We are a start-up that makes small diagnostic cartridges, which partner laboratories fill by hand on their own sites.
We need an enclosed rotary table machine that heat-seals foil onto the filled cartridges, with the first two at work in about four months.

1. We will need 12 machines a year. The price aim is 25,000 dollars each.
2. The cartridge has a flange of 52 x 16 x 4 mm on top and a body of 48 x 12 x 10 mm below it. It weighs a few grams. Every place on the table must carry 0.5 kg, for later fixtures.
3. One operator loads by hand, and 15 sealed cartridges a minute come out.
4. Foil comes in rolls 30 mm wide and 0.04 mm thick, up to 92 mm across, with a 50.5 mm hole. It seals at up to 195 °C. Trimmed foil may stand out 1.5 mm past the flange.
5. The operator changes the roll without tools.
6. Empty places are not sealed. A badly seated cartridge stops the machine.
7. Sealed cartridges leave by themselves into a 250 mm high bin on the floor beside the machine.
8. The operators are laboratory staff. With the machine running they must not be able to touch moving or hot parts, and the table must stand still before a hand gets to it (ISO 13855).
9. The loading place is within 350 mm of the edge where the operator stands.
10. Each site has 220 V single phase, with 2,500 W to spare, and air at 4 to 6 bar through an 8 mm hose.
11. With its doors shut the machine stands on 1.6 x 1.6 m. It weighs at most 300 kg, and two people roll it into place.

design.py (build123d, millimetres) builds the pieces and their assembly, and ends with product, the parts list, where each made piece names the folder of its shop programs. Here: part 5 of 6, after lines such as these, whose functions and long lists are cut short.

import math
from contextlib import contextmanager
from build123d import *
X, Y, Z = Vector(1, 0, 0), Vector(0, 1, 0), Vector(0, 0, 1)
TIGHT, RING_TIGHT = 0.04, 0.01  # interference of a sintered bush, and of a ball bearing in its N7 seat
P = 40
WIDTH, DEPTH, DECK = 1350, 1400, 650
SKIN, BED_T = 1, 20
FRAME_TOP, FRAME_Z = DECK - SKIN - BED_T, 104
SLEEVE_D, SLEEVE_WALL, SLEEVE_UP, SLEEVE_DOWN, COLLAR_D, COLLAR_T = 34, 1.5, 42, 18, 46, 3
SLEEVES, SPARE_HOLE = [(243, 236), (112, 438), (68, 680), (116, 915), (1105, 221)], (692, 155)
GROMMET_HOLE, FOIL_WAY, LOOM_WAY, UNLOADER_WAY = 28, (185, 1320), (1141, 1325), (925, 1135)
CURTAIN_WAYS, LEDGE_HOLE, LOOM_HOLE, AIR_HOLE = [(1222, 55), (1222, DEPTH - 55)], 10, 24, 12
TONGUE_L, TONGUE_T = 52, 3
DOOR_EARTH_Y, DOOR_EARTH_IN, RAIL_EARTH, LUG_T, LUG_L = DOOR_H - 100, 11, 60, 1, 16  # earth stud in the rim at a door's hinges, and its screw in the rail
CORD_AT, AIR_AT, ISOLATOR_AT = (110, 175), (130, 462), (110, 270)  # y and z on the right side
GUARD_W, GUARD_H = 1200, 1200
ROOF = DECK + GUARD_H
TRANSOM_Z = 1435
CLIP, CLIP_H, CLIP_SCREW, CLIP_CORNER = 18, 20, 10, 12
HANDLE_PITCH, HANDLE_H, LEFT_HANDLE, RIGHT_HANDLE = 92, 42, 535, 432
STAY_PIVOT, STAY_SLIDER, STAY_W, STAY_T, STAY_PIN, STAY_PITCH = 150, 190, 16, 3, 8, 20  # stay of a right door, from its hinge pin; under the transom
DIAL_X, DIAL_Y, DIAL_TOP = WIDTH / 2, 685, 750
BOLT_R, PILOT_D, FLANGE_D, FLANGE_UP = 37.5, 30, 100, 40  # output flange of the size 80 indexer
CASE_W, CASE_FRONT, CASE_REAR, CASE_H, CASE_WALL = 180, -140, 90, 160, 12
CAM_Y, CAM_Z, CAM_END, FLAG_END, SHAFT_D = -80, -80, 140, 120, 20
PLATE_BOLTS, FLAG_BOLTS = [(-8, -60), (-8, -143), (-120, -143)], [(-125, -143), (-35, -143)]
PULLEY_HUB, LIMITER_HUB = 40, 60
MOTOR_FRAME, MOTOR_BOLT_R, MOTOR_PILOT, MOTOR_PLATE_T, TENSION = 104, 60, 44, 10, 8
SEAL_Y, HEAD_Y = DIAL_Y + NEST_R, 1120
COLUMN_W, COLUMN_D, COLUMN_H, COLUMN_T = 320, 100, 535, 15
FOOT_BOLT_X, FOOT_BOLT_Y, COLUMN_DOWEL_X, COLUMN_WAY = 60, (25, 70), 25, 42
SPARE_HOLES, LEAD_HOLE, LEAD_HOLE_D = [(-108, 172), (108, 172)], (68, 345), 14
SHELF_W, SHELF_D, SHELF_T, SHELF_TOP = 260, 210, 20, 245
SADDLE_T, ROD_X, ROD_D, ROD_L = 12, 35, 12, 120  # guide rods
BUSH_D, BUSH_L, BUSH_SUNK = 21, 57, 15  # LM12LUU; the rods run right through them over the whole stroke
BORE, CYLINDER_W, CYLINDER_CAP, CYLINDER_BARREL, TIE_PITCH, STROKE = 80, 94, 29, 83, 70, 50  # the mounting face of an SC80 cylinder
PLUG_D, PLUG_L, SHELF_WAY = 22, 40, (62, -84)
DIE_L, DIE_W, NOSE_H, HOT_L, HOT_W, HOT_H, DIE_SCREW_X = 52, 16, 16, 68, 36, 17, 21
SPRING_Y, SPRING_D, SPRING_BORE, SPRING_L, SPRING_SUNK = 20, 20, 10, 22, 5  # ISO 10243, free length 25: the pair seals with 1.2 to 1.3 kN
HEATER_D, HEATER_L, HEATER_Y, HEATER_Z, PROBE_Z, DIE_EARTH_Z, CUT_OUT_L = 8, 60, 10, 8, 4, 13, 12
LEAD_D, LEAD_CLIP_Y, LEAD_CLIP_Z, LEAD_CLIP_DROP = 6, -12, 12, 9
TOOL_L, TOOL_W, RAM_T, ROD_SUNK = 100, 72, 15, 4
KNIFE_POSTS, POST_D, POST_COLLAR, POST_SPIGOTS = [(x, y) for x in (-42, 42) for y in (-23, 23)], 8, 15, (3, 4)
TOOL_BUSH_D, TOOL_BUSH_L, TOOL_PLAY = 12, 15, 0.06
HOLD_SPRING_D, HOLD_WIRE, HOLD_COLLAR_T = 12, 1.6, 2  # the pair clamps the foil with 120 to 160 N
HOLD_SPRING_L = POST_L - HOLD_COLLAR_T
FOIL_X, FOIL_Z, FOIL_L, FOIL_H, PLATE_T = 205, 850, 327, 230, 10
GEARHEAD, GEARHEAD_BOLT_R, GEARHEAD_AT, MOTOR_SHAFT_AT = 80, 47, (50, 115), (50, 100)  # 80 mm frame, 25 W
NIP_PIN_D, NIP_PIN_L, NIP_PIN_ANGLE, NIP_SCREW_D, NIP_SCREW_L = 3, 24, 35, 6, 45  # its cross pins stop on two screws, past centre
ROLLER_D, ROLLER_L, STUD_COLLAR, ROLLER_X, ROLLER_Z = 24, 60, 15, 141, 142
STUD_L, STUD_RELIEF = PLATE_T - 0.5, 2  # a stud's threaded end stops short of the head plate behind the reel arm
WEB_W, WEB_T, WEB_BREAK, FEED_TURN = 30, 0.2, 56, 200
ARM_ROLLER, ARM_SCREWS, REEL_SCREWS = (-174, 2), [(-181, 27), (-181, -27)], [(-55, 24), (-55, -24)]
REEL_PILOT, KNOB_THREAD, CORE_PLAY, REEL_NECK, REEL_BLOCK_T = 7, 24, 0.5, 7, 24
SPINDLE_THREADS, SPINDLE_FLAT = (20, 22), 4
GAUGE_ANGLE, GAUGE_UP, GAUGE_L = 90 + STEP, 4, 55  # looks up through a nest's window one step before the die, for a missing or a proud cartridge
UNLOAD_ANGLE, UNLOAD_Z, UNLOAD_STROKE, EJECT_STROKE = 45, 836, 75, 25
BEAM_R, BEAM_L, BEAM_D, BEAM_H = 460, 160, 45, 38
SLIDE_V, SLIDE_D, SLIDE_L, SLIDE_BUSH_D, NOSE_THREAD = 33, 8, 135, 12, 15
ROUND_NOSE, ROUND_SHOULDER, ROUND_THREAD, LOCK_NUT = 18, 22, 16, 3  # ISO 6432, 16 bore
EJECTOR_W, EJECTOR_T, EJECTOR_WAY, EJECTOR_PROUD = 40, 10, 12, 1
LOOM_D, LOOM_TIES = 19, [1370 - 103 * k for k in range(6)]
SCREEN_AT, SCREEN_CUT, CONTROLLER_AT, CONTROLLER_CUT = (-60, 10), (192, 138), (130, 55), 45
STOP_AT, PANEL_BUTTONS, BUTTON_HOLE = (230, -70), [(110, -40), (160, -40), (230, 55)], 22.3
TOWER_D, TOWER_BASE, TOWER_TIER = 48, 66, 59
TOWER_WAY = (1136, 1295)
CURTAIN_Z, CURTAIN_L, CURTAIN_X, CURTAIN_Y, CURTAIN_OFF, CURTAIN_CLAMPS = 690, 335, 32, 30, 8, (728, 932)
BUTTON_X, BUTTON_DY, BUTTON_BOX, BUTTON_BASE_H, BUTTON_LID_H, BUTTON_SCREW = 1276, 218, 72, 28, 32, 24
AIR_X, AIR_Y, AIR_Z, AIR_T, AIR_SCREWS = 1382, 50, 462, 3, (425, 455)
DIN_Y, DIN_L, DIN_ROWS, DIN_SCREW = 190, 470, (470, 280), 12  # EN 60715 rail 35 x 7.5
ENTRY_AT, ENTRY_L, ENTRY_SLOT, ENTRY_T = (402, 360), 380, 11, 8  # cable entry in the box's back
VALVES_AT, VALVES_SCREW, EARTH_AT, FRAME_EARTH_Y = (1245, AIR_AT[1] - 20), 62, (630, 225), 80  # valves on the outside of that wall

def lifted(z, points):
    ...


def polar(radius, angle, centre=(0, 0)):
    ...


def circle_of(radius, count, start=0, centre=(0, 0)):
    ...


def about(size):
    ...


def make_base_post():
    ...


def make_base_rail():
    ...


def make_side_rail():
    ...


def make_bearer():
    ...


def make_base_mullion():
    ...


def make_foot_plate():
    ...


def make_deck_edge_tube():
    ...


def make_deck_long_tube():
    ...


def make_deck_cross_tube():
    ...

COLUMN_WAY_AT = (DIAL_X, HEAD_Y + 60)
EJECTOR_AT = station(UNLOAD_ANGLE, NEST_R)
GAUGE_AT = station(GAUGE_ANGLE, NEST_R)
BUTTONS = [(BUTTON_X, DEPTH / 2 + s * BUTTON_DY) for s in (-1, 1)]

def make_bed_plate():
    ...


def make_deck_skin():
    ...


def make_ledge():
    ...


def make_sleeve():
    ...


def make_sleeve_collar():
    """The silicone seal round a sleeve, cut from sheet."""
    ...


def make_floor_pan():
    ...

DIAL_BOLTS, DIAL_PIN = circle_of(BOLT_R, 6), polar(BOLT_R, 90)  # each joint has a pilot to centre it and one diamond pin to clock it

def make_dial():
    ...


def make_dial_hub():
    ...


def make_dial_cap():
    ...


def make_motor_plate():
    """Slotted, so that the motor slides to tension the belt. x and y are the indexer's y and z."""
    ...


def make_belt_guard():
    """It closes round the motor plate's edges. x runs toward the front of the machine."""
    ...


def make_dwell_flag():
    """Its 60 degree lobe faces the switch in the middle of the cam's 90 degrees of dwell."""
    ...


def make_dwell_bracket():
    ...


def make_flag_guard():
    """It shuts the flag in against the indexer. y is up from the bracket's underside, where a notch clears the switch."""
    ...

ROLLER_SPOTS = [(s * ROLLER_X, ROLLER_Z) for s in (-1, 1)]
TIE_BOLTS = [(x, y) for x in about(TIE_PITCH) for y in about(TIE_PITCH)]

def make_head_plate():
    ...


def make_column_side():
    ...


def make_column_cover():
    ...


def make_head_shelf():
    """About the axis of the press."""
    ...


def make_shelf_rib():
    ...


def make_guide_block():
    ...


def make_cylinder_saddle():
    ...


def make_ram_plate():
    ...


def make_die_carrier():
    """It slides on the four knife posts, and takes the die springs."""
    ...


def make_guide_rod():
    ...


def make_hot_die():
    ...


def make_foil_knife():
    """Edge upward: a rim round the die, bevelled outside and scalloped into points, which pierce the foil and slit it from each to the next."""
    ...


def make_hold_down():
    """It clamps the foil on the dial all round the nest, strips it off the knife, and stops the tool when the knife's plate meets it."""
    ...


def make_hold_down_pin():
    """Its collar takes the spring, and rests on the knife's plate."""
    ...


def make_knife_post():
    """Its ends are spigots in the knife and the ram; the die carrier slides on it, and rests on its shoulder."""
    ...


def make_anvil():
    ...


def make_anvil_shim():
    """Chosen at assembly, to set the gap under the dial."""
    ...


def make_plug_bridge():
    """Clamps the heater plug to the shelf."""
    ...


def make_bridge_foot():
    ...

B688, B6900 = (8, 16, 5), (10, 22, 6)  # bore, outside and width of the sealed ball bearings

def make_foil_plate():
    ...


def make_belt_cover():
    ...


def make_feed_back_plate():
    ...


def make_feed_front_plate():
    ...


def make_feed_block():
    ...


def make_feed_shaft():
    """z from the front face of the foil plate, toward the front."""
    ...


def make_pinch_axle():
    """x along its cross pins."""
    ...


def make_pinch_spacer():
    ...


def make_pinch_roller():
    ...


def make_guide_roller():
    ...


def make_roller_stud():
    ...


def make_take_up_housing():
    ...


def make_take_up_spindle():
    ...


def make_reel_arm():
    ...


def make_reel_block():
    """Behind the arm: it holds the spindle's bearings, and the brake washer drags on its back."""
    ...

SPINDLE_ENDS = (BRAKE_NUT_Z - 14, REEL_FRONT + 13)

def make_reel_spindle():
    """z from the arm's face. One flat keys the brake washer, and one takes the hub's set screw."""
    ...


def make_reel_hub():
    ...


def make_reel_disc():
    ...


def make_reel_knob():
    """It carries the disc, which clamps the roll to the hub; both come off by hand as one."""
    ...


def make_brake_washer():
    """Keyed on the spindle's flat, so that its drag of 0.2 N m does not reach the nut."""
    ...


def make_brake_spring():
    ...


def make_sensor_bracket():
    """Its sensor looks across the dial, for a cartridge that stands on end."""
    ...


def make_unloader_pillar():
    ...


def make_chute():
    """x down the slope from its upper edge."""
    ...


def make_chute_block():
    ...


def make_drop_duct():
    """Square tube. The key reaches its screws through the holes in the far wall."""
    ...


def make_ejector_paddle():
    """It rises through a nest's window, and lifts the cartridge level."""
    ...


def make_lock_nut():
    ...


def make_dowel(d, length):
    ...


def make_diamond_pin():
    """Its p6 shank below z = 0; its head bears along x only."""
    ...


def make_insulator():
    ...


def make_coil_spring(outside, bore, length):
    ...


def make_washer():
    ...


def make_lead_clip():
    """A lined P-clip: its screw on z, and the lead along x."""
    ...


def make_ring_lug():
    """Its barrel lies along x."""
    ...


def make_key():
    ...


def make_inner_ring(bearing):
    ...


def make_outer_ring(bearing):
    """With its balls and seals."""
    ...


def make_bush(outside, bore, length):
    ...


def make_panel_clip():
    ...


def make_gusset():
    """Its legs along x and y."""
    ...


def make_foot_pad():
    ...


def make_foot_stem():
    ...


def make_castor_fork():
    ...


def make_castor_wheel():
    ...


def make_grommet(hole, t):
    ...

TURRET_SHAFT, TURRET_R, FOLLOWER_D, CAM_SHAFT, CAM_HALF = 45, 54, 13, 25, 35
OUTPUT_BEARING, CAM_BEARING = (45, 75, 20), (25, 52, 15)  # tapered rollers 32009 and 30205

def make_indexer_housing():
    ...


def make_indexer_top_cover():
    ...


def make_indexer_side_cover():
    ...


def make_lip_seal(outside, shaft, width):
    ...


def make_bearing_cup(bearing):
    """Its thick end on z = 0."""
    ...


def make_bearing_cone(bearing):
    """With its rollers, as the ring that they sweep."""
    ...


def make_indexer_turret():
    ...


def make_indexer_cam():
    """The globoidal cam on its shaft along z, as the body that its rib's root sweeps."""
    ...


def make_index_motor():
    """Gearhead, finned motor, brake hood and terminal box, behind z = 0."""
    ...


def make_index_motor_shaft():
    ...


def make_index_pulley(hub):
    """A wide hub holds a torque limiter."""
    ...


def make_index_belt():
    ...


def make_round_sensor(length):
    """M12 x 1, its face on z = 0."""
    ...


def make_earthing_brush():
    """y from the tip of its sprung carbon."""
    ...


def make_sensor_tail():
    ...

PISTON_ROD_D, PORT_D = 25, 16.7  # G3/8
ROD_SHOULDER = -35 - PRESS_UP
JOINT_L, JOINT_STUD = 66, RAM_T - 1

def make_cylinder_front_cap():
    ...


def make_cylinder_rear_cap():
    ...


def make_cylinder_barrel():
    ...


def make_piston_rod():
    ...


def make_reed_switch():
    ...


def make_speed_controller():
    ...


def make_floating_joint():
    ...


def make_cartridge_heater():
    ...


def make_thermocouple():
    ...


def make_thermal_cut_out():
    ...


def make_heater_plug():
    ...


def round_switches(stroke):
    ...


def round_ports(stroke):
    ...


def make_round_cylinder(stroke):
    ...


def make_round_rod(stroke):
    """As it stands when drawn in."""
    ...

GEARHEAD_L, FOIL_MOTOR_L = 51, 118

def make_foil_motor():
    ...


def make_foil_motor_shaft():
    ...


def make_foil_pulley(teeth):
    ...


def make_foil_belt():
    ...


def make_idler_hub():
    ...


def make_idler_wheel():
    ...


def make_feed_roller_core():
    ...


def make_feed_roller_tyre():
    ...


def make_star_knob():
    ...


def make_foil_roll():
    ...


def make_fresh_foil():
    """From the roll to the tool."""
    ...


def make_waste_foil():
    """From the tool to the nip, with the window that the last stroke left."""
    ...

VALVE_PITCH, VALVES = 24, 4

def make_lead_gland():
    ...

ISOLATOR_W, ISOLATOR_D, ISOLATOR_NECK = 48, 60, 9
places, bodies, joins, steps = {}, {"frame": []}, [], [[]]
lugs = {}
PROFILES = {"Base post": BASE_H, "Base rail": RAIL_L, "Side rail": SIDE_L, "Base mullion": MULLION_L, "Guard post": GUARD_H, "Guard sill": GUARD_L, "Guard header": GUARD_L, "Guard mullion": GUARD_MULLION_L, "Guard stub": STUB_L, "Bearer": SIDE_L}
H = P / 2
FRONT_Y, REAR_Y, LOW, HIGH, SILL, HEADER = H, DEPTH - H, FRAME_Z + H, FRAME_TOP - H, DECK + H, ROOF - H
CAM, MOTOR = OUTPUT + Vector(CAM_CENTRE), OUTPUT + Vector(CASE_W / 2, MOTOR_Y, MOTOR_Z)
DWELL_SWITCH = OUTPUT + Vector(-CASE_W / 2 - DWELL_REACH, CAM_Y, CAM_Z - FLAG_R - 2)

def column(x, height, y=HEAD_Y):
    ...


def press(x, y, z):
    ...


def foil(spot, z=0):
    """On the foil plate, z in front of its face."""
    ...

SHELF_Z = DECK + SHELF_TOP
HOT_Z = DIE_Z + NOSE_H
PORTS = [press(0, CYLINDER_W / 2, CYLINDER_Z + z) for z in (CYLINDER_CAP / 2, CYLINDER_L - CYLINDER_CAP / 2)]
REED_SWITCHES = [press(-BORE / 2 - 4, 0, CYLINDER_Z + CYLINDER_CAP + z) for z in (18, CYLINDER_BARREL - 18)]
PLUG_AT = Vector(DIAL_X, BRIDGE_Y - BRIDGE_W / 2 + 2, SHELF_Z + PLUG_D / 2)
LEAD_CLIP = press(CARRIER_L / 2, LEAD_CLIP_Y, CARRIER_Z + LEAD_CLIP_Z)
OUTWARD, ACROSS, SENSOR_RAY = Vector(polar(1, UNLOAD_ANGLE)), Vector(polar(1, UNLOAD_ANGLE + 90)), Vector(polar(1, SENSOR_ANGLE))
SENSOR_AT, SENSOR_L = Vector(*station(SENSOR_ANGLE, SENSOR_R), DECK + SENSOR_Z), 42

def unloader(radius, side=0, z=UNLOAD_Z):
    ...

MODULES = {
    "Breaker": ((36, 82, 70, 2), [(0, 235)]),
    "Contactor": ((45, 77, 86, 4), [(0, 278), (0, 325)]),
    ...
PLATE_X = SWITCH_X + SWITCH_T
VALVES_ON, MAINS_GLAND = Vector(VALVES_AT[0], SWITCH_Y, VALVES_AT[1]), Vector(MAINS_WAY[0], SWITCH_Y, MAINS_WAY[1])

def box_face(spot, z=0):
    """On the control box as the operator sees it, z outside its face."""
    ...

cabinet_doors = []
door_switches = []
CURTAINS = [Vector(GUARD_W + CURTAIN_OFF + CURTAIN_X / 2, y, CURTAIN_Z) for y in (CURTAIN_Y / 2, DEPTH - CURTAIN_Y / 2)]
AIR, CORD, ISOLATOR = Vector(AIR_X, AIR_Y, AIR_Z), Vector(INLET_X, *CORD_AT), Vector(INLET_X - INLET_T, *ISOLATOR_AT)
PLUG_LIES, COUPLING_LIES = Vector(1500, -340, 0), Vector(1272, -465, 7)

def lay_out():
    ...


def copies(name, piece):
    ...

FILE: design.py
# Cables and air lines
# Each line is one cable with all its cores, out and back; under the deck they are tied in a bundle to the right bearer, and those ties are left out
# 220 V rail: plug, cord 3 x 2.5 mm2, lockable isolator and breaker, 16 A and 30 mA. It feeds the 24 V supply and the heaters directly, and both motors through two contactors in series.
# Earth: the cord's core to the earth terminals, and from there a wire and a screw each for the box, the frame and the bed, which carries deck and head.
# A brush earths the dial, and each cabinet door has its strap; the die and both motors have an earth core in their leads. The control box and the guard hold 24 V only.
# 24 V rail: power supply, 4 A, through the fused terminals to the PLC, the three safety relays, screen, controller, curtain, valves, brake and tower.
# Air: hose, slide valve and regulator, 4 to 6 bar, through the dump valve to three 5/2 valves. A pilot check holds the ram up when the air is dumped.
# Index motor, 1.2 A: inverter, on the motor cable. Its brake, 24 V 0.6 A: through the inverter's relay and the curtain relay, on its own lead. Dwell switch: PLC input, on its own lead.
# Foil motor, 0.25 A: second fuse, second solid-state relay and capacitor, on the foil motor lead; the PLC times it.
# Nest sensor and nest gauge: PLC inputs, on their own leads. The press skips an empty nest, and the dial stops for a proud cartridge.
# Heaters, 1.4 A, in series with the cut-out on the die: first fuse and first solid-state relay, on the heater lead. Thermocouple, in a sleeve of its own: temperature controller, in the loom, which works that relay.
# Press, unloader and ejector: one valve each, on two tubes. Their reed switches: PLC inputs, on their own leads. Pressure switch: PLC input, in the valve cable.
# Emergency stop (in the loom) and four coded door switches, two channels each: safety relay, reset by hand, which drops both contactors and both coils of the dump valve, and watches them.
# Light curtain: curtain relay, which takes the inverter's torque off, opens the brake's lead and cuts the valves' supply, so that the ram rises; mains, heat and air stay on while the operator loads.
# Curtain 10 ms, relay 10, brake on in 20 and braking 20: the dial stands in 60 ms, in which a hand goes 120 of the 149 mm to its rim (ISO 13855).
# Start buttons: two-hand relay, on their own leads; both are held while the dial moves. Screen, panel buttons and tower: PLC, in the loom.

cables = []
BLACK, GREY, BLUE, WHITE, EARTH = "black rubber", "grey plastic", "#2a6fd0 plastic", "white plastic", "#9acd32 plastic"
TRUNK_X, NEAR_X, TRUNK_Z, LANE, CHANNEL_Z, TUBES_Y = 920, 1130, 538, 9, ENTRY_AT[1], 62
BELOW = DECK - 30


def hanging(start, *points, end):
    """A line that hangs free through these points; it leaves along start and arrives along end."""
    points = [Vector(p) for p in points]
    ways = [start, *[(b - a).normalized() for a, b in zip(points, points[2:])], end]
    return [["frame", p, way] for p, way in zip(points, ways)]

def run(d, finish, *corners, on="frame"):
    """Straight lengths between corners, bent at four diameters."""
    corners = [Vector(p) for p in corners]
    through = [[on, corners[0], (corners[1] - corners[0]).normalized()]]
    for a, b, c in zip(corners, corners[1:], corners[2:]):
        before, after = (b - a).normalized(), (c - b).normalized()
        back = min(4 * d * math.tan(math.radians(before.get_angle(after)) / 2), (b - a).length * (0.95 if a is corners[0] else 0.49), (c - b).length * (0.95 if c is corners[-1] else 0.49))
        if back > 0.5:
            through += [[on, b - before * back, before], [on, b + after * back, after]]
        elif b.Z in LOOM_TIES:
            through.append([on, b, after])
    cables.append({"d": d, "finish": finish, "through": through + [[on, corners[-1], (corners[-1] - corners[-2]).normalized()]]})


def terminal(name, pole, side=1, copy=0):
    """Where a wire enters a unit on the rail: from above, or with side -1 from below."""
    (width, height, depth, poles), spots = MODULES[name]
    row, y = spots[copy]
    return Vector(PLATE_X + 0.5 * depth, y - width / 2 + (pole + 0.5) * width / poles, DIN_ROWS[row] + side * height / 2)


def at_height(point, z):
    return Vector(point.X, point.Y, z)


def link(d, finish, a, b, z):
    """From one terminal to another, along the rails at a height."""
    run(d, finish, a, at_height(a, z), at_height(b, z), b)


def link_round(d, finish, a, b, low, high):
    """From a terminal of the lower row to the top of the upper one, in front of the units."""
    x = PLATE_X + 125
    run(d, finish, a, at_height(a, low), (x, a.Y, low), (x, b.Y, high), at_height(b, high), b)


def trunk(way, lane, y):
    """The corners from under a hole in the deck, along a lane of the trunk, as far as y. Near the electrical box there is a short way."""
    x = (NEAR_X if way[0] > TRUNK_X + 30 and way[1] < EJECTOR_AT[1] + 30 else TRUNK_X) - LANE * (lane % 8)
    z = TRUNK_Z - 12 * (lane // 8)
    if abs(x - way[0]) < 90:
        return [Vector(*way, z), Vector(way[0], y, z)]
    return [Vector(*way, z), Vector(x, way[1], z), Vector(x, y, z)]


def entering(end):
    """Through the cable entry to a terminal."""
    return [at_height(end, CHANNEL_Z), end]


def from_cabinet(way, lane, end):
    corners = trunk(way, lane, end.Y)
    return corners + [at_height(corners[-1], CHANNEL_Z), *entering(end)]


def wire_mains():
    supply, mains = Vector(MAINS_GLAND.X, ISOLATOR.Y, ISOLATOR.Z), terminal("Breaker", 0, -1)
    run(9, BLACK, supply - Z * ISOLATOR_W / 2, at_height(supply, CORD.Z), CORD - X * 10)
    cables[-1]["through"] += hanging(X, CORD + X * 30, (1405, 85, 160), (1435, 0, 45), (1445, -100, 5), (1470, -200, 5), PLUG_LIES + Vector(0, 44, 13), end=-Y)
    run(9, BLACK, supply + Y * ISOLATOR_W / 2, (supply.X, mains.Y, supply.Z), (supply.X, mains.Y, 385), at_height(mains, 385), mains)
    link(5, BLACK, terminal("Breaker", 1), terminal("Contactor", 2), 548)
    link(5, BLACK, terminal("Breaker", 0), terminal("Power supply", 3), 575)
    link(4, BLACK, terminal("Breaker", 1), terminal("Fuse holder", 0), 562)
    link(5, BLACK, terminal("Contactor", 1, -1), terminal("Contactor", 1, -1, 1), 405)
    link(4, BLACK, terminal("Contactor", 2, 1, 1), terminal("Fuse holder", 0, 1, 1), 545)
    for k in range(2):
        link(4, BLACK, terminal("Fuse holder", 0, -1, k), terminal("Solid-state relay", 0, -1, k), 400 - 10 * k)
    link(5, BLACK, terminal("Contactor", 0, 1, 1), terminal("Inverter", 0), 562)
    link(3, BLACK, terminal("Solid-state relay", 1, 1, 1), terminal("Motor capacitor", 0), 552)
    for d, y, end in ((9, 8, terminal("Inverter", 0, -1)), (4, -12, terminal("Curtain relay", 3))):  # motor, brake
        box = MOTOR + Vector(-105, y, -68)
        run(d, BLACK, box, box + X * 70, (box.X + 180, end.Y, CHANNEL_Z), *entering(end))


def wire_controls():
    link(4, GREY, terminal("Power supply", 0, -1), terminal("Terminal row", 11), 345)
    for k, name in enumerate(("Safety relay", "Curtain relay", "Two-hand relay", "PLC")):
        link(4, GREY, terminal("Terminal row", 11 - k, -1), terminal(name, 0, -1), 212 - 6 * k)
    for k, name in enumerate(("Two-hand relay", "Curtain relay", "Safety relay")):
        link(4, GREY, terminal(name, 3, -1), terminal("PLC", 2 + k, -1), 188 - 6 * k)
    for k in range(2):
        link(3, GREY, terminal("Safety relay", 0), terminal("Contactor", 0, -1, k), 380 + 10 * k)
    link(4, GREY, terminal("Curtain relay", 2), terminal("Inverter", 3, -1), 375)  # safe torque off, and the brake's relay
    link(4, GREY, terminal("PLC", 15), terminal("Inverter", 5, -1), 382)
    link_round(3, GREY, terminal("Terminal row", 5), terminal("Solid-state relay", 0), 340, 542)
    link_round(3, GREY, terminal("PLC", 0), terminal("Solid-state relay", 0, 1, 1), 350, 542)
    for k, (d, valve, end) in enumerate(((4, 3, terminal("Safety relay", 6)), (6, 1, terminal("PLC", 1)))):
        coil, x, low = valve_place(valve) + Vector(0, -50, -78), NEAR_X - LANE * k, 330 - LANE * k
        run(d, GREY, coil, at_height(coil, low), (x, coil.Y, low), (x, end.Y, CHANNEL_Z), *entering(end))
    tail, end = DWELL_SWITCH - Z * 55, terminal("PLC", 14)
    run(4, BLACK, tail, at_height(tail, CHANNEL_Z), (TRUNK_X, end.Y, CHANNEL_Z), *entering(end))
    run(4, BLACK, (*GAUGE_AT, DECK + GAUGE_UP - GAUGE_L), *from_cabinet(GAUGE_AT, 4, terminal("PLC", 12)))


def wire_earth():
    end = terminal("Terminal row", 0)
    run(3, EARTH, (MAINS_GLAND.X - 4.5, terminal("Breaker", 0).Y, 335), at_height(end, 335), end)
    link(3, EARTH, terminal("Terminal row", 0, -1), lugs["box"], 180)
    run(3, EARTH, lugs["frame"], *from_cabinet((lugs["frame"].X, FRAME_EARTH_Y), 1, terminal("Terminal row", 1)))
    down = lugs["bed"] + X * 25
    run(3, EARTH, lugs["bed"], down, *from_cabinet((down.X, down.Y), 29, terminal("Terminal row", 2)))
    for door in cabinet_doors:
        loop = door.at(30, DOOR_EARTH_Y - 110, -30)
        cables.append({"d": 3, "finish": EARTH, "through": [[door.name, lugs[door.name], -Z], ["frame", loop, (door.along - door.out * 0.7).normalized()], ["frame", loop - door.out * 25 + door.along * 30 + Z * 60, Z], ["frame", lugs[door.name + " rail"], Z]]})


def valve_place(valve):
    """The last is the dump valve."""
    return VALVES_ON + X * (valve - (VALVES - 1) / 2) * VALVE_PITCH


def to_valve(way, lane, valve, side):
    port = valve_place(valve) + Vector(0, -74, 9 * side)
    corners = trunk(way, lane, TUBES_Y + 9 * (2 - valve))
    return corners + [at_height(corners[-1], port.Z), (port.X, corners[-1].Y, port.Z), port]


def pipe_air():
    hose = hanging(-Y, AIR - Y * 79, (1362, -80, 435), (1325, -110, 380), (1270, -110, 240), (1300, -110, 170), (1380, -110, 120), (1470, -100, 80), (1560, -60, 45), (1620, -85, 12), (1590, -135, 5), (1490, -160, 14), (1405, -220, 5), (1330, -320, 5), (1290, -400, 5), COUPLING_LIES, end=-Y)
    cables.append({"d": 8, "finish": "clear", "through": hose})
    run(8, BLUE, AIR + Y * 38, (AIR_X, *AIR_AT), (VALVES_ON.X + VALVES_SCREW + 13, *AIR_AT))
    for port, side, x, lane in zip(PORTS, (1, -1), (735, 770), (0, 1)):
        elbow, way = port + Vector(24, 28, 0), (COLUMN_WAY_AT[0] + 8, COLUMN_WAY_AT[1] - 8 * side)
        run(8, BLUE, elbow, (x, elbow.Y, elbow.Z), (x, way[1], elbow.Z - 80), (x, way[1], DECK + 130), (*way, DECK + 50), *to_valve(way, lane, 2, side))
    for z, (side, lane, back) in zip(round_ports(UNLOAD_STROKE), ((1, 2, 36), (-1, 3, 0))):  # the front tube passes behind a pillar
        port, way = unloader(BEAM_R + NOSE_THREAD - z) + Z * 24.5, (UNLOADER_WAY[0] + 4 * side, UNLOADER_WAY[1] + 4)
        run(4, BLUE, port, port + Z * 17, port + Z * 17 + ACROSS * 100 + OUTWARD * back, (*way, DECK + 90), *to_valve(way, lane, 1, side))
    for z, (side, lane, reach) in zip(round_ports(EJECT_STROKE), ((1, 24, 40), (-1, 16, 25))):
        port = Vector(EJECTOR_AT[0], EJECTOR_AT[1] + 24.5, FRAME_TOP + z)
        run(4, BLUE, port, port + Y * reach, *to_valve((port.X, port.Y + reach), lane, 0, side))


def loom_way(k):
    """The place of one of six cables in the loom, from the control box down through its ties."""
    return [Vector(*polar(6.5 * bool(k), 72 * k, LOOM_WAY), z) for z in (TRANSOM_Z + H + 30, *LOOM_TIES, DECK + 150)]


def down_loom(k, lane, end):
    way = loom_way(k)
    return way + from_cabinet((way[0].X, way[0].Y), lane, end)


def wire_die():
    """Its five leads move with it as far as the clip. From there one sleeved flexing cable loops to the gland under the shelf."""
    clip = LEAD_CLIP + Vector(LEAD_D / 2 + 1.55, 0, -LEAD_CLIP_DROP)
    ends = [(WHITE, press(HEATER_L / 2, -HEATER_Y, HOT_Z + HEATER_Z)), (WHITE, press(HOT_L / 2 + 12, 0, HOT_Z + PROBE_Z)), (EARTH, press(HOT_L / 2 + 2.2, 0, HOT_Z + DIE_EARTH_Z)), (WHITE, press(HEATER_L / 2, HEATER_Y, HOT_Z + HEATER_Z))]
    for k, (finish, end) in enumerate(ends):  # heater, thermocouple, earth, heater
        x, y = clip.X + 14 - 2.5 * k, clip.Y + 40 - 2 * k
        run(2, finish, end, (x, end.Y, end.Z), (x, y, end.Z), (clip.X, y, clip.Z), clip + Y * 9, on="die")
    end, behind = press(-HOT_L / 2 - CUT_OUT_L, 0, HOT_Z + HOT_H / 2), SEAL_Y + TOOL_W / 2 + 6
    run(2, WHITE, end, end - X * 12, (end.X - 12, behind, end.Z), (clip.X, behind, clip.Z), clip + Y * 9, on="die")
    gland, socket = press(*SHELF_WAY, SHELF_Z - SHELF_T - 22), PLUG_AT + Y * PLUG_L
    loop = [["die", clip + Y * 9, -Y], ["die", clip - Y * 8, -Y], ["die", clip + Vector(36, -38, -8), Vector(2, -1, -1).normalized()]]
    loop += hanging(Vector(-1, -1, 0).normalized(), gland + Vector(40, 0, -58), gland - Z * 26, end=Z)
    arch = hanging(Z, at_height(gland, SHELF_Z + 4), gland + Vector(-22, 16, 76), socket + Vector(12, 24, 6), socket, end=-Y)
    cables.append({"d": LEAD_D, "finish": WHITE, "through": loop + arch})


def wire_head():
    wx, wy = COLUMN_WAY_AT
    for y in about(WEB_W - 6):
        cables.append({"d": 1, "finish": "aluminium", "through": [[body, press(x, y, DECK + ROLLER_Z - ROLLER_D / 2), -X] for body, x in (("frame", ROLLER_X), ("press", 0), ("frame", -ROLLER_X))]})
    hole, window_y = column(*LEAD_HOLE), HEAD_Y + 85
    for d, s, way in ((5, 1, (wx - 8, wy + 8)), (4, -1, (wx - 8, wy))):
        start, through = PLUG_AT + Z * 3 * s, hole + X * (2.4 * s - 0.3)
        corners = [start, start - Y * 30, (750 + 6 * s, start.Y - 30, 925), (752 + 6 * s, 1030, 1020), through - Y * 35, (through.X, window_y + 4 * s, through.Z), (through.X, window_y + 4 * s, DECK + 130), (*way, DECK + 50)]
        if s > 0:
            run(d, WHITE, *corners, *from_cabinet(way, 6, terminal("Solid-state relay", 1, -1)))
        else:
            loom, probe = loom_way(0), box_face((CONTROLLER_AT[0] + 10, CONTROLLER_AT[1] - 22.3), -50)
            run(d, WHITE, *corners, (*way, TRUNK_Z - 30), (way[0], LOOM_WAY[1], TRUNK_Z - 30), at_height(loom[0], TRUNK_Z - 30), *loom[::-1], at_height(probe, loom[0].Z + 50), probe)
    for k, switch in enumerate(REED_SWITCHES):
        start, way = switch + Vector(-3.5, 4.5, 0), (wx - 8 + 4 * k, wy - 8 - 3 * k)
        run(3, BLACK, start, (start.X, way[1], start.Z), (start.X - 5 * k, way[1], DECK + 130), (*way, DECK + 50), *from_cabinet(way, 7 + k, terminal("PLC", 2 + k)))
    lead, way = foil((GEARHEAD_AT[0], GEARHEAD_AT[1] - 50), FOIL_MOTOR_L - 22), (FOIL_WAY[0] - 4, FOIL_WAY[1])
    run(7, BLACK, lead, lead - Z * 45, (205, 1180, 765), (*way, DECK + 50), *from_cabinet(way, 9, terminal("Solid-state relay", 1, -1, 1)))
    tail, way = SENSOR_AT + SENSOR_RAY * (SENSOR_L + 6), (FOIL_WAY[0] + 4, FOIL_WAY[1] + 4)
    run(4, BLACK, tail, tail + SENSOR_RAY * 115, (*way, DECK + 50), *from_cabinet(way, 10, terminal("PLC", 4)))
    for k, z in enumerate(round_switches(UNLOAD_STROKE)):
        start, way = unloader(BEAM_R + NOSE_THREAD - z) + Z * 16, (UNLOADER_WAY[0] + 4 - 8 * k, UNLOADER_WAY[1] - 4 - k)
        run(2.5, BLACK, start, start + Z * 20, start + Z * 20 + ACROSS * 96, (*way, DECK + 90), *from_cabinet(way, 11 + k, terminal("PLC", 5 + k)))
    for k, z in enumerate(round_switches(EJECT_STROKE)):
        start = Vector(EJECTOR_AT[0] + 3.5, EJECTOR_AT[1] + 12.5, FRAME_TOP + z)
        down = start + X * (36 - LANE * k)
        run(2.5, BLACK, start, down, *from_cabinet((down.X, down.Y), 10 + k, terminal("PLC", 7 + k)))


def wire_guard():
    low = TRANSOM_Z + H + 55
    devices = [(6, box_face((SCREEN_AT[0], SCREEN_AT[1] - SCREEN_CUT[1] / 2 + 0.2), -22), terminal("PLC", 9)), (5, box_face((CONTROLLER_AT[0] - 10, CONTROLLER_AT[1] - 22.3), -52), terminal("Terminal row", 4)),
               (5, box_face((STOP_AT[0], STOP_AT[1] - 9.5), -32), terminal("Safety relay", 1)), (5, box_face((PANEL_BUTTONS[1][0], PANEL_BUTTONS[1][1] - 9.5), -32), terminal("PLC", 10))]
    for k, (d, start, end) in enumerate(devices):
        run(d, BLACK, start, at_height(start, low + 7 * k), at_height(loom_way(k + 1)[0], low + 7 * k), *down_loom(k + 1, 15 + k, end)[1:])
    for a, b in zip(PANEL_BUTTONS, PANEL_BUTTONS[1:]):
        run(3, BLACK, box_face(a, -42), box_face((a[0], a[1]), -60), box_face(b, -60), box_face(b, -42))
    base = Vector(GUARD_W - H - TOWER_D / 2, REAR_Y, ROOF + 40)
    run(5, BLACK, base, base - X * 22, (*TOWER_WAY, base.Z), (*TOWER_WAY, low + 80), *down_loom(5, 19, terminal("PLC", 11)))
    for k, (foot, way) in enumerate(zip(CURTAINS, CURTAIN_WAYS)):
        plug, end = foot - Z * 24, terminal("Curtain relay", k)
        run(3, BLACK, plug, at_height(plug, DECK + 3), (foot.X + 35, (foot.Y + way[1]) / 2, DECK + 8), (*way, DECK + 25), *from_cabinet(way, 20 + k, end))
    for k, (x, y) in enumerate(BUTTONS):
        way = (NEAR_X - LANE * (4 + k), y)
        run(4, BLACK, (x, y, DECK + BUTTON_BASE_H + BUTTON_LID_H - 42), (x, y, BELOW - 8), (*way, BELOW - 8), *from_cabinet(way, 28 + k, terminal("Two-hand relay", 3 * k)))
    for k, switch in enumerate(door_switches):
        side, (x, y) = (1, SLEEVES[2]) if switch.X < DIAL_X else (-1, SLEEVES[4])
        way, end, behind = (x, y + 8 * (k // 2) - 4), terminal("Safety relay", 2 + k), DIAL_Y + 130 + 6 * k
        out = switch + X * side * 45
        top = [switch, out, at_height(out, DECK + SLEEVE_UP + 45), (*way, DECK + SLEEVE_UP + 45)]
        lane = from_cabinet((x, behind), 24 + k, end) if side > 0 else from_cabinet(way, 24 + k, end)
        run(4, BLACK, *top, *[(*way, lane[0].Z)] * (side > 0), *lane)


def wire_up():
    wire_mains()
    wire_controls()
    wire_earth()
    pipe_air()
    wire_die()
    wire_head()
    wire_guard()


# What each piece is

ALUMINIUM, PROFILE, BENDING, STAINLESS, TURNING = "aluminium 6061-T6", "aluminium 6063-T6", "aluminium 5052-H32", "stainless steel 304", "stainless steel 303"
MADE = [
    (PROFILE, "aluminium", [*PROFILES, "Deck edge tube", "Deck long tube", "Deck cross tube", "Left hinge stile", "Left meeting stile", "Door rail", "Right hinge stile", "Right meeting stile", "Right bottom rail", "Right top rail",
                            "Hatch jamb", "Hatch lintel", "DIN rail", "Drop duct"]),
    (ALUMINIUM, "aluminium", ["Bed plate", "Dial", "Dial hub", "Dial cap", "Motor plate", "Head plate", "Column side", "Head shelf", "Shelf rib", "Guide block", "Cylinder saddle", "Ram plate", "Anvil", "Plug bridge",
                              "Foil plate", "Feed back plate", "Feed front plate", "Feed block", "Guide roller", "Take-up housing", "Take-up spindle", "Reel arm", "Reel block", "Reel hub", "Reel disc", "Reel knob",
                              "Foot plate", "Door stop", "Sensor bracket", "Unloader beam", "Pusher plate", "Pusher blade", "Chute block"]),
    (BENDING, "aluminium", ["Floor pan", "Rear panel", "Side panel", "Inlet panel", "Service panel", "Column cover", "Belt cover", "Belt guard", "Flag guard", "Electrical box", "Outlet chute", "Outlet baffle"]),
    (STAINLESS, "stainless steel", ["Deck skin", "Ledge", "Sleeve", "Front left door", "Front right door", "Side front door", "Side rear door", "Control box", "Control box cover",
                                    "Anvil shim", "Dwell bracket", "Air bracket", "Chute"]),
    (TURNING, "stainless steel", ["Knife post", "Hold-down", "Hold-down pin", "Feed shaft", "Pinch axle", "Pinch spacer", "Pinch roller", "Roller stud", "Reel spindle"]),
    ("mild steel S235", "zinc steel", ["Dwell flag"]),
    ("mild steel S235", "nickel", ["Die carrier"]),
    ("hardened shaft steel", "chrome", ["Guide rod", "Slide rod", "Unloader pillar"]),
    ("tool steel O1", "steel", ["Foil knife"]),
    ("spring steel", "steel", ["Brake spring"]),
    ("brass C360", "brass", ["Hot die"]),
    ("acetal (POM)", "black plastic", ["Bridge foot", "Brake washer"]),
    ("acetal (POM)", "white plastic", ["Ejector paddle"]),
    ("acrylic", "clear", ["Wall pane", "Left roof pane", "Right roof pane", "Upper pane", "Left door pane", "Right door pane", "Hatch valance"]),
    ("silicone", "white plastic", ["Sleeve collar"]),
]


def thread(d, pitch, start, way, length, male=False):
    return {"male": male, "d": d, "pitch": pitch, "from": Vector(start), "to": Vector(start) + way * length}


def unit(name, finish, grams, *threads, **more):
    return {"bought": name, "finish": finish, "grams": grams, **({"threads": list(threads)} if threads else {}), **more}

def describe_pieces():
    indexer, cylinder = "roller-gear cam indexer gearbox 80DF, 16 stops, 270 degrees of motion", "air cylinder 80 x 50 with two reed switches"
    index_motor, foil_motor = "three-phase geared motor 220 V 200 W 30:1 with a 2 N m spring-applied brake, 24 V", "reversible geared motor 220 V 25 W 15:1, 80 mm frame, with friction brake"
    ejector, pusher = (f"{kind} air cylinder ISO 6432 16 x {stroke} with two reed switches and flow controls" for kind, stroke in (("non-rotating", EJECT_STROKE), ("round", UNLOAD_STROKE)))
    hinge_name, latch, foot, castor = "nylon hinge 56 x 48 for 40 series profile", "flush swing-handle latch with detent", "levelling foot 90, M16", "swivel castor 65 with plate"
    curtain, button, tower, air = "safety light curtain sensor 24 V, type 4, 14 mm resolution, 310 mm field", "push button 24 V in a one-hole box", "signal tower 24 V, three lamps", "air filter regulator G1/4 with slide valve"
    stay, idler, feed, sensor = "slotted door stay 240, stainless", "ball-bearing belt idler 20 x 12", "polyurethane feed roller 44 x 36, bore 12", "photoelectric sensor M12 24 V"
    black, steel, dark, grey = "black plastic", "steel", "blackened steel", "light grey plastic"
    rod_end = thread(6, 1, (0, 0, ROUND_SHOULDER), Z, ROUND_THREAD, True)
    nose, panel_thread = thread(16, 1.5, (0, 0, 0), Z, ROUND_NOSE, True), thread(22, 1.5, (0, 0, 0), -Z, 14, True)
    port = thread(PORT_D, 1.337, (0, CYLINDER_W / 2, CYLINDER_CAP / 2), -Y, 12)
    pieces = {name: {"folder": name.lower().replace(" ", "_").replace("-", "_"), "material": material, "finish": finish} for material, finish, names in MADE for name in names}
    standards = {"Cap": "ISO4762", "Button": "ISO7380", "Countersunk": "ISO10642", "Set": "ISO4026", "Hexagon": "ISO4017"}
    for name in places:
        kind, *_, size = name.split() * 2
        if name.startswith("Slot strip"):
            pieces[name] = {"folder": f"slot_strip_{size}", "material": "TPE", "finish": black}
        elif kind in standards and " screw M" in name:
            pieces[name] = {"bought": f"{standards[kind]} {size}", **({"finish": "stainless steel"} if kind in ("Button", "Countersunk") else {})}
    pieces["Reel knob"]["threads"] = [thread(10, 1.5, (0, 0, -REEL_PILOT), Z, KNOB_THREAD)]
    pieces["Reel spindle"]["threads"] = [thread(10, 1.5, (0, 0, end), way, length, True) for end, way, length in zip(SPINDLE_ENDS, (Z, -Z), SPINDLE_THREADS)]
    pieces["Roller stud"]["threads"] = [thread(8, 1.25, (0, 0, -STUD_L), Z, STUD_L - STUD_RELIEF, True)]
    pieces["Head plate"]["threads"] = [thread(8, 1.25, (x, y, 0), Z, COLUMN_T) for x, y in ROLLER_SPOTS]
    pieces["Pusher plate"]["threads"] = [thread(6, 1, (0, 0, 0), Z, PLATE_T)]
    pieces["Ejector paddle"]["threads"] = [thread(6, 1, (0, 0, EJECTOR_T / 2), Y, ROUND_THREAD)]
    pieces["Reel arm"]["threads"] = [thread(8, 1.25, ARM_ROLLER, Z, PLATE_T)]
    return pieces | {
        **{f"Nut M{d}": {"bought": f"ISO4032 M{d}"} for d in (4, 5, 6)},
        **{f"Thin nut M{d}": {"bought": f"ISO4035 M{d}{fine}"} for d, fine in ((6, ""), (12, "x1"), (16, ""), (20, "x1.5"))},
        **{f"Bearing {size} {ring} ring": {"bought": f"BEARING {size}"} for size in (688, 6900) for ring in ("inner", "outer")},
        "Dowel": {"bought": "ISO2338 6x20"},
        "Cross pin": {"bought": f"ISO2338 {NIP_PIN_D}x{NIP_PIN_L}"},
        "Diamond pin": unit("diamond locating pin 6 x 9, shank 8 x 10, hardened", steel, 5),
        "Lock nut M10": {"bought": "ISO7040 M10"},
        "Lead gland": {"bought": "GLAND M12"},
        "Clinch nut M4": {"bought": "CLINCH M4"},
        "Key": unit("parallel key DIN 6885 6 x 6 x 25", steel, 7),
        "Washer": {"bought": "ISO7089 M8"},
        "Tool bush": unit("graphite-plugged bronze bush 8 x 12 x 15, for 300 C", "bronze", 7, material="phosphor bronze"),
        "Insulator": unit("glass-mica insulating plate 68 x 36 x 6, ground, for 500 C and 300 MPa", "#c9c2a8 plastic", 31, material="mica"),
        "Hold-down spring": unit("compression spring 1.6 x 12, 13 coils, 4.4 N/mm, free length 60", steel, 8, material="spring steel"),
        "Lead clip": unit("stainless P-clip 6 with a silicone lining", "stainless steel", 3),
        "Cable tie": unit("cable tie 4 wide", "white plastic", 0.5, material="PA6"),
        "Gusset": unit("corner bracket 38 x 38 for 40 series profile", "aluminium", 35),
        "Corner key": unit("corner key 45 x 45 x 6.8 for door bar", "zinc steel", 32),
        "Stay bracket": unit(stay, "stainless steel", 25, *[thread(5, 0.8, (x, 0, 0), Z, 9) for x in about(STAY_PITCH)]),
        "Stay arm": unit(stay, "stainless steel", 55),
        "Stay slider": unit(stay, "stainless steel", 9),
        "Die spring": unit("compression die spring ISO 10243 20 x 25, medium load, 98 N/mm, free length 25", "#2a5fb0 paint", 22, material="spring steel"),
        "Clinch stud": {"bought": "STUD M5x8", "finish": "stainless steel"},
        "Ring lug": unit("serrated ring lug M5 for an earth wire", "zinc", 1.5, material="copper"),
        "Slot nut M5": unit("hammer nut M5 for slot 8", "zinc steel", 4, thread(5, 0.8, (0, 0, -0.4), -Z, 6.1)),
        "Slot nut M6": unit("hammer nut M6 for slot 8", "zinc steel", 4, thread(6, 1, (0, 0, -0.4), -Z, 6.1)),
        "Panel clip": unit("quarter-turn panel clip M5 for slot 8", grey, 8, thread(5, 0.8, (0, CLIP / 2, CLIP_SCREW), -Y, 14), material="PA6"),
        "Post cap": unit("end cap 40 x 40", black, 7, material="PA6"),
        **{f"Grommet {hole}": unit(f"open grommet {hole}", "black rubber", round(hole / 15, 1), material="rubber") for hole in (COLUMN_WAY, GROMMET_HOLE, LOOM_HOLE, LEAD_HOLE_D, AIR_HOLE, LEDGE_HOLE)},
        "Hinge frame leaf": unit(hinge_name, black, 18),
        "Hinge door leaf": unit(hinge_name, black, 12),
        "Latch body": unit(latch, "zinc", 75, thread(22, 1.5, (0, 0, 0), -Z, 16, True)),
        "Latch handle": unit(latch, "zinc", 45, thread(4, 0.7, (0, 0, -P - TONGUE_T), Z, 10)),
        "Latch tongue": unit("latch cam 52 with a 7 mm square", "zinc steel", 24),
        "Panel nut M22": unit("panel nut M22 x 1.5", "zinc steel", 9, thread(22, 1.5, (0, 0, 0), Z, 5)),
        "Door handle": unit("nylon bridge handle 92 with M5 brass inserts", black, 35, *[thread(5, 0.8, (x, 0, 0), Z, 10) for x in about(HANDLE_PITCH)]),
        "Door catch": unit("magnetic door catch, 30 N", "zinc", 28),
        "Door switch": unit("coded RFID safety switch 24 V, two channels, ISO 14119, with a 30 N magnetic latch", "stainless steel", 45),
        "Door actuator": unit("coded actuator for an RFID safety switch, M5", "stainless steel", 15, thread(5, 0.8, (0, 0, 0), Z, 10)),
        "Door striker": unit("striker post 12 x 30, M5", "zinc steel", 25, thread(5, 0.8, (0, 0, 0), Z, 10)),
        "Foot pad": unit(foot, black, 110),
        "Foot stem": unit(foot, "zinc steel", 200, thread(16, 2, (0, 0, 40), Z, 90, True)),
        "Castor fork": unit(castor, "zinc steel", 230),
        "Castor wheel": unit(castor, black, 90),
        "Indexer housing": unit(indexer, "grey paint", 13300, *[thread(8, 1.25, (CASE_W / 2, y, z), -X, 11) for y, z in PLATE_BOLTS], *[thread(8, 1.25, (-CASE_W / 2, y, z), X, 11) for y, z in FLAG_BOLTS]),
        "Indexer top cover": unit(indexer, dark, 1850),
        "Indexer side cover": unit(indexer, dark, 720),
        "Indexer turret": unit(indexer, steel, 4600, *[thread(8, 1.25, p, -Z, 20) for p in lifted(FLANGE_UP, DIAL_BOLTS)]),
        "Indexer cam": unit(indexer, steel, 2700, thread(8, 1.25, (0, 0, -FLAG_END), Z, 18)),
        "Output bearing cup": unit(indexer, steel, 130),
        "Output bearing cone": unit(indexer, steel, 210),
        "Cam bearing cup": unit(indexer, steel, 60),
        "Cam bearing cone": unit(indexer, steel, 90),
        "Output seal": unit(indexer, "black rubber", 15, material="rubber NBR"),
        "Cam seal": unit(indexer, "black rubber", 7, material="rubber NBR"),
        "Index motor": unit(index_motor, "light grey paint", 6600, *[thread(8, 1.25, p, -Z, 16) for p in circle_of(MOTOR_BOLT_R, 4, 45)]),
        "Index motor shaft": unit(index_motor, steel, 220),
        "Index pulley": unit("timing pulley HTD 5M, 36 teeth, bore 20", "aluminium", 135, thread(5, 0.8, (0, 20, 7), -Y, 7.2)),
        "Limiter pulley": unit("timing pulley HTD 5M, 36 teeth, bore 20, with a 10 N m torque limiter", steel, 380, thread(5, 0.8, (0, LIMITER_HUB / 2, 7), -Y, 17.2)),
        "Index belt": unit("timing belt HTD 530-5M-15", "black rubber", 30, material="rubber"),
        "Dwell switch": unit("inductive proximity switch M12 24 V, 4 mm range", "chrome", 25, thread(12, 1, (0, 0, -1), -Z, 54, True)),
        "Earthing brush": unit("sprung shaft earthing brush in a brass holder", "nickel", 45, material="brass"),
        "Nest sensor": unit(sensor, black, 14, thread(12, 1, (0, 0, -1), -Z, SENSOR_L - 1, True)),
        "Sensor tail": unit(sensor, "#d8452e plastic", 3),
        "Nest gauge": unit("laser distance sensor M12 24 V, 30 to 150 mm, two set points", "chrome", 25, thread(12, 1, (0, 0, -1), -Z, GAUGE_L - 1, True)),
        "Cylinder front cap": unit(cylinder, "dark grey paint", 560, port, *[thread(10, 1.5, p, Z, 17) for p in TIE_BOLTS]),
        "Cylinder rear cap": unit(cylinder, "dark grey paint", 520, port),
        "Cylinder barrel": unit(cylinder, "aluminium", 650),
        "Piston rod": unit(cylinder, "chrome", 900, thread(20, 1.5, (0, 0, ROD_SHOULDER), -Z, 40, True)),
        "Reed switch": unit(cylinder, black, 10),
        "Speed controller": unit("elbow flow control G3/8 for 8 mm tube", "chrome", 35, thread(PORT_D, 1.337, (0, 0, 0), -Z, 9, True)),
        "Floating joint": unit("floating joint M20 x 1.5 to M16 x 1.5", dark, 430, thread(20, 1.5, (0, 0, JOINT_L), -Z, 26), thread(16, 1.5, (0, 0, 0), -Z, JOINT_STUD, True)),
        "Ball bushing": unit("linear ball bushing LM12LUU", steel, 80),
        "Cartridge heater": unit("cartridge heater 8 x 60, 220 V 150 W", "stainless steel", 16),
        "Thermal cut-out": unit("ceramic thermal cut-out 250 V 10 A, opens at 230 C, M4 stud", "stainless steel", 6, thread(4, 0.7, (0, 0, 0), -Z, 6, True)),
        "Thermocouple": unit("type K thermocouple, M4 stud", "stainless steel", 2, thread(4, 0.7, (0, 0, 0), -Z, 6, True)),
        "Heater plug": unit("round connector, seven poles, 250 V 5 A", "chrome", 45),
        "Ejector cylinder": unit(ejector, "stainless steel", 75, nose),
        "Ejector rod": unit(ejector, "chrome", 25, rod_end),
        "Unloader cylinder": unit(pusher, "stainless steel", 95, nose),
        "Unloader rod": unit(pusher, "chrome", 36, rod_end),
        "Slide bush": unit("sintered bronze bush 8 x 12 x 30", "bronze", 14),
        "Foil motor": unit(foil_motor, "black paint", 2150),
        "Foil motor shaft": unit(foil_motor, steel, 32),
        "Foil pulley": unit("timing pulley HTD 5M, 20 teeth, bore 10", "aluminium", 30, thread(4, 0.7, (0, 11, 5), -Y, 6)),
        "Slip pulley": unit("timing pulley HTD 5M, 16 teeth, with a 0.2 N m torque limiter", steel, 55, thread(4, 0.7, (0, 11, 5), -Y, 6)),
        "Foil belt": unit("timing belt HTD 695-5M-9", "black rubber", 22, material="rubber"),
        "Idler hub": unit(idler, steel, 15),
        "Idler wheel": unit(idler, steel, 20),
        "Feed roller core": unit(feed, "aluminium", 65, thread(4, 0.7, (0, 12, 5), -Y, 6)),
        "Feed roller tyre": unit(feed, "#b8342e rubber", 35, material="rubber"),
        "Star knob": unit("star knob 44 with a steel bush, bore 5", black, 24, thread(4, 0.7, (0, 8, 6), -Y, 5.5)),
        "Foil roll": unit("roll of lidding foil, 30 wide", "dark grey paint", 280),
        "Fresh foil": unit("lidding foil, 30 wide", "aluminium", 3, prop=True, flexible=True),
        "Waste foil": unit("punched lidding foil, 30 wide", "aluminium", 1, prop=True, flexible=True),
        "Touch screen": unit("7 inch touch screen 24 V 6 W", black, 600),
        "Temperature controller": unit("PID temperature controller 48 x 48, 24 V", black, 130),
        "Emergency stop": unit("emergency stop button 22 mm, two break contacts", "#c0281e plastic", 60, panel_thread),
        "Panel button": unit("lit push button 22 mm 24 V", "#2c9a5a plastic", 40, panel_thread),
        "Tower base": unit(tower, grey, 120, thread(8, 1.25, (0, 0, 0), -Z, 12, True)),
        "Green lamp": unit(tower, "#2f8f6a plastic", 45),
        "Amber lamp": unit(tower, "#e08a45 plastic", 45),
        "Red lamp": unit(tower, "#c0281e plastic", 45),
        "Curtain bar": unit(curtain, "#e6c417 paint", 300),
        "Curtain window": unit(curtain, black, 10),
        "Curtain cap": unit(curtain, black, 9),
        "Curtain plug": unit(curtain, "chrome", 12),
        "Curtain clamp": unit("aluminium clamp for a light curtain", "black paint", 22, thread(5, 0.8, (10, -CURTAIN_Y / 2 - 5, 0), Y, 4.9)),
        "Button box": unit(button, "dark grey plastic", 70, *[thread(4, 0.7, (0, s * BUTTON_SCREW, 0), Z, 9) for s in (-1, 1)]),
        "Button lid": unit(button, "#f0a535 plastic", 55),
        "Button bezel": unit(button, "chrome", 45),
        "Button cap": unit(button, "#2c9a7a plastic", 3),
        "Isolator body": unit("two-pole main switch 230 V 20 A for a 22 mm hole, shrouded", "dark grey plastic", 90, thread(22, 1.5, (0, 0, 0), Z, ISOLATOR_NECK, True), thread(3, 0.5, (0, 0, ISOLATOR_NECK + 10), -Z, 8)),
        "Isolator handle": unit("lockable handle for a main switch", "#c0281e plastic", 20, material="PA6"),
        "Cable entry": unit("split cable entry 380 x 11 with foam lips", black, 70, material="PA6"),
        "Breaker": unit("two-pole breaker 230 V 16 A with 30 mA earth leakage trip", grey, 220),
        "Fuse holder": unit("rail fuse holder 230 V with a 2 A fuse", grey, 55),
        "Contactor": unit("contactor 9 A, 24 V coil", "dark grey plastic", 330),
        "Solid-state relay": unit("solid-state relay 230 V 10 A with heat sink", black, 170),
        "Inverter": unit("inverter 220 V 0.4 kW with two-channel safe torque off and a brake relay", "dark grey plastic", 700),
        "Power supply": unit("power supply 24 V 4 A", "aluminium", 330),
        "Motor capacitor": unit("motor capacitor 1.8 uF 450 V", black, 40),
        "Terminal row": unit("row of twelve terminals with fuses", grey, 130),
        "Safety relay": unit("safety relay 24 V with five two-channel inputs and contactor feedback", "#e6c417 plastic", 260),
        "Curtain relay": unit("two-channel safety relay 24 V for a light curtain, 10 ms", "#e6c417 plastic", 150),
        "Two-hand relay": unit("two-hand safety relay 24 V", "#e6c417 plastic", 150),
        "PLC": unit("PLC 24 V, 16 inputs and 16 outputs", grey, 550),
        "Valve bank": unit("valve bank 24 V: monitored two-channel dump valve, three 5/2 valves, pilot check, pressure switch, silencers", "aluminium", 1100),
        "Regulator body": unit(air, "light grey paint", 190, thread(30, 1.5, (0, 0, 22), Z, 12, True)),
        "Regulator knob": unit(air, black, 15),
        "Filter bowl": unit(air, "clear", 25),
        "Slide valve": unit(air, "#1f7fd0 paint", 50),
        "Hose fitting": unit(air, "chrome", 20),
        "Regulator nut": unit("panel nut M30 x 1.5", black, 4, thread(30, 1.5, (0, 0, 0), Z, 6)),
        "Cord gland": unit("cable gland M20", black, 12, thread(20, 1.5, (0, 0, 0), -Z, 10, True)),
        "Gland nut": unit("gland nut M20 x 1.5", black, 3, thread(20, 1.5, (0, 0, 0), Z, 6)),
        "Mains plug": unit("mains plug 250 V 16 A", black, 60),
        "Hose coupling": unit("air coupling plug for 8 mm hose", "chrome", 25),
    }


if __name__ == "__main__":
    lay_out()
    wire_up()
    assembly = Compound(children=[
        *copies("Base rail", make_base_rail()),  # Base rail
        *copies("Base mullion", make_base_mullion()),  # Base mullion
        *copies("Bearer", make_bearer()),  # Bearer
        *copies("Side rail", make_side_rail()),  # Side rail
        *copies("Base post", make_base_post()),  # Base post
        *copies("Gusset", make_gusset()),  # Gusset
        *copies("Panel clip", make_panel_clip()),  # Panel clip
        *copies("Floor pan", make_floor_pan()),  # Floor pan
        *copies("Foot plate", make_foot_plate()),  # Foot plate
        *copies("Castor fork", make_castor_fork()),  # Castor fork
        *copies("Castor wheel", make_castor_wheel()),  # Castor wheel
        *copies("Foot pad", make_foot_pad()),  # Foot pad
        *copies("Foot stem", make_foot_stem()),  # Foot stem
        *copies("Bed plate", make_bed_plate()),  # Bed plate
        *copies("Dowel", make_dowel(6, 20)),  # Dowel
        *copies("Ring lug", make_ring_lug()),  # Ring lug
        *copies("Indexer housing", make_indexer_housing()),  # Indexer housing
        *copies("Indexer top cover", make_indexer_top_cover()),  # Indexer top cover
        *copies("Output seal", make_lip_seal(65, TURRET_SHAFT, 10)),  # Output seal
        *copies("Indexer side cover", make_indexer_side_cover()),  # Indexer side cover
        *copies("Cam seal", make_lip_seal(40, CAM_SHAFT, 7)),  # Cam seal
        *copies("Output bearing cup", make_bearing_cup(OUTPUT_BEARING)),  # Output bearing cup
        *copies("Cam bearing cup", make_bearing_cup(CAM_BEARING)),  # Cam bearing cup
        *copies("Indexer turret", make_indexer_turret()),  # Indexer turret
        *copies("Output bearing cone", make_bearing_cone(OUTPUT_BEARING)),  # Output bearing cone
        *copies("Indexer cam", make_indexer_cam()),  # Indexer cam
        *copies("Cam bearing cone", make_bearing_cone(CAM_BEARING)),  # Cam bearing cone
        *copies("Motor plate", make_motor_plate()),  # Motor plate
        *copies("Index motor", make_index_motor()),  # Index motor
        *copies("Index motor shaft", make_index_motor_shaft()),  # Index motor shaft
        *copies("Washer", make_washer()),  # Washer
        *copies("Key", make_key()),  # Key
        *copies("Index pulley", make_index_pulley(PULLEY_HUB)),  # Index pulley
        *copies("Limiter pulley", make_index_pulley(LIMITER_HUB)),  # Limiter pulley
        *copies("Index belt", make_index_belt()),  # Index belt
        *copies("Belt guard", make_belt_guard()),  # Belt guard
        *copies("Dwell bracket", make_dwell_bracket()),  # Dwell bracket
        *copies("Dwell switch", make_round_sensor(55)),  # Dwell switch
        *copies("Dwell flag", make_dwell_flag()),  # Dwell flag
        *copies("Flag guard", make_flag_guard()),  # Flag guard
        *copies("Drop duct", make_drop_duct()),  # Drop duct
        *copies("Deck edge tube", make_deck_edge_tube()),  # Deck edge tube
        *copies("Deck long tube", make_deck_long_tube()),  # Deck long tube
        *copies("Deck cross tube", make_deck_cross_tube()),  # Deck cross tube
        *copies("Deck skin", make_deck_skin()),  # Deck skin
        *copies("Ledge", make_ledge()),  # Ledge
        *copies("Sleeve", make_sleeve()),  # Sleeve
        *copies("Sleeve collar", make_sleeve_collar()),  # Sleeve collar
        *copies("Grommet 28", make_grommet(GROMMET_HOLE, SKIN)),  # Grommet 28
        *copies("Grommet 42", make_grommet(COLUMN_WAY, SKIN)),  # Grommet 42
        *copies("Grommet 10", make_grommet(LEDGE_HOLE, SKIN)),  # Grommet 10
        *copies("Anvil shim", make_anvil_shim()),  # Anvil shim
        *copies("Anvil", make_anvil()),  # Anvil
        *copies("Nest gauge", make_round_sensor(GAUGE_L)),  # Nest gauge
        *copies("Ejector cylinder", make_round_cylinder(EJECT_STROKE)),  # Ejector cylinder
        *copies("Ejector rod", make_round_rod(EJECT_STROKE)),  # Ejector rod
        *copies("Ejector paddle", make_ejector_paddle()),  # Ejector paddle
        *copies("Earthing brush", make_earthing_brush()),  # Earthing brush
        *copies("Diamond pin", make_diamond_pin()),  # Diamond pin
        *copies("Dial hub", make_dial_hub()),  # Dial hub
        *copies("Dial", make_dial()),  # Dial
        *copies("Dial cap", make_dial_cap()),  # Dial cap
        *copies("Head plate", make_head_plate()),  # Head plate
        *copies("Grommet 14", make_grommet(LEAD_HOLE_D, COLUMN_T)),  # Grommet 14
        *copies("Column side", make_column_side()),  # Column side
        *copies("Head shelf", make_head_shelf()),  # Head shelf
        *copies("Lead gland", make_lead_gland()),  # Lead gland
        *copies("Shelf rib", make_shelf_rib()),  # Shelf rib
        *copies("Ball bushing", make_bush(BUSH_D, ROD_D + 0.03, BUSH_L)),  # Ball bushing
        *copies("Guide block", make_guide_block()),  # Guide block
        *copies("Cylinder saddle", make_cylinder_saddle()),  # Cylinder saddle
        *copies("Cylinder front cap", make_cylinder_front_cap()),  # Cylinder front cap
        *copies("Cylinder barrel", make_cylinder_barrel()),  # Cylinder barrel
        *copies("Cylinder rear cap", make_cylinder_rear_cap()),  # Cylinder rear cap
        *copies("Reed switch", make_reed_switch()),  # Reed switch
        *copies("Piston rod", make_piston_rod()),  # Piston rod
        *copies("Floating joint", make_floating_joint()),  # Floating joint
        *copies("Speed controller", make_speed_controller()),  # Speed controller
        *copies("Ram plate", make_ram_plate()),  # Ram plate
        *copies("Tool bush", make_bush(TOOL_BUSH_D + TIGHT, POST_D, TOOL_BUSH_L)),  # Tool bush
        *copies("Guide rod", make_guide_rod()),  # Guide rod
        *copies("Die spring", make_coil_spring(SPRING_D, SPRING_BORE, SPRING_L)),  # Die spring
        *copies("Hot die", make_hot_die()),  # Hot die
        *copies("Cartridge heater", make_cartridge_heater()),  # Cartridge heater
        *copies("Thermocouple", make_thermocouple()),  # Thermocouple
        *copies("Thermal cut-out", make_thermal_cut_out()),  # Thermal cut-out
        *copies("Insulator", make_insulator()),  # Insulator
        *copies("Die carrier", make_die_carrier()),  # Die carrier
        *copies("Lead clip", make_lead_clip()),  # Lead clip
        *copies("Knife post", make_knife_post()),  # Knife post
        *copies("Hold-down spring", make_coil_spring(HOLD_SPRING_D, HOLD_SPRING_D - 2 * HOLD_WIRE, HOLD_SPRING_L)),  # Hold-down spring
        *copies("Hold-down pin", make_hold_down_pin()),  # Hold-down pin
        *copies("Foil knife", make_foil_knife()),  # Foil knife
        *copies("Hold-down", make_hold_down()),  # Hold-down
        *copies("Bridge foot", make_bridge_foot()),  # Bridge foot
        *copies("Heater plug", make_heater_plug()),  # Heater plug
        *copies("Plug bridge", make_plug_bridge()),  # Plug bridge
        *copies("Foil plate", make_foil_plate()),  # Foil plate
        *copies("Take-up housing", make_take_up_housing()),  # Take-up housing
        *copies("Bearing 6900 outer ring", make_outer_ring(B6900)),  # Bearing 6900 outer ring
        *copies("Bearing 6900 inner ring", make_inner_ring(B6900)),  # Bearing 6900 inner ring
        *copies("Take-up spindle", make_take_up_spindle()),  # Take-up spindle
        *copies("Feed back plate", make_feed_back_plate()),  # Feed back plate
        *copies("Feed shaft", make_feed_shaft()),  # Feed shaft
        *copies("Feed roller core", make_feed_roller_core()),  # Feed roller core
        *copies("Feed roller tyre", make_feed_roller_tyre()),  # Feed roller tyre
        *copies("Pinch axle", make_pinch_axle()),  # Pinch axle
        *copies("Pinch spacer", make_pinch_spacer()),  # Pinch spacer
        *copies("Pinch roller", make_pinch_roller()),  # Pinch roller
        *copies("Cross pin", make_dowel(NIP_PIN_D, NIP_PIN_L)),  # Cross pin
        *copies("Bearing 688 outer ring", make_outer_ring(B688)),  # Bearing 688 outer ring
        *copies("Bearing 688 inner ring", make_inner_ring(B688)),  # Bearing 688 inner ring
        *copies("Feed block", make_feed_block()),  # Feed block
        *copies("Feed front plate", make_feed_front_plate()),  # Feed front plate
        *copies("Star knob", make_star_knob()),  # Star knob
        *copies("Foil motor", make_foil_motor()),  # Foil motor
        *copies("Foil motor shaft", make_foil_motor_shaft()),  # Foil motor shaft
        *copies("Foil pulley", make_foil_pulley(20)),  # Foil pulley
        *copies("Slip pulley", make_foil_pulley(16)),  # Slip pulley
        *copies("Idler hub", make_idler_hub()),  # Idler hub
        *copies("Idler wheel", make_idler_wheel()),  # Idler wheel
        *copies("Foil belt", make_foil_belt()),  # Foil belt
        *copies("Belt cover", make_belt_cover()),  # Belt cover
        *copies("Reel arm", make_reel_arm()),  # Reel arm
        *copies("Reel block", make_reel_block()),  # Reel block
        *copies("Reel spindle", make_reel_spindle()),  # Reel spindle
        *copies("Reel hub", make_reel_hub()),  # Reel hub
        *copies("Foil roll", make_foil_roll()),  # Foil roll
        *copies("Reel knob", make_reel_knob()),  # Reel knob
        *copies("Reel disc", make_reel_disc()),  # Reel disc
        *copies("Brake washer", make_brake_washer()),  # Brake washer
        *copies("Brake spring", make_brake_spring()),  # Brake spring
        *copies("Lock nut M10", make_lock_nut()),  # Lock nut M10
        *copies("Roller stud", make_roller_stud()),  # Roller stud
        *copies("Guide roller", make_guide_roller()),  # Guide roller
        *copies("Column cover", make_column_cover()),  # Column cover
        *copies("Fresh foil", make_fresh_foil()),  # Fresh foil
        *copies("Waste foil", make_waste_foil()),  # Waste foil
        *copies("Sensor bracket", make_sensor_bracket()),  # Sensor bracket
        *copies("Nest sensor", make_round_sensor(SENSOR_L)),  # Nest sensor
        *copies("Sensor tail", make_sensor_tail()),  # Sensor tail
        *copies("Unloader pillar", make_unloader_pillar()),  # Unloader pillar
        *copies("Chute", make_chute()),  # Chute
        *copies("Chute block", make_chute_block()),  # Chute block
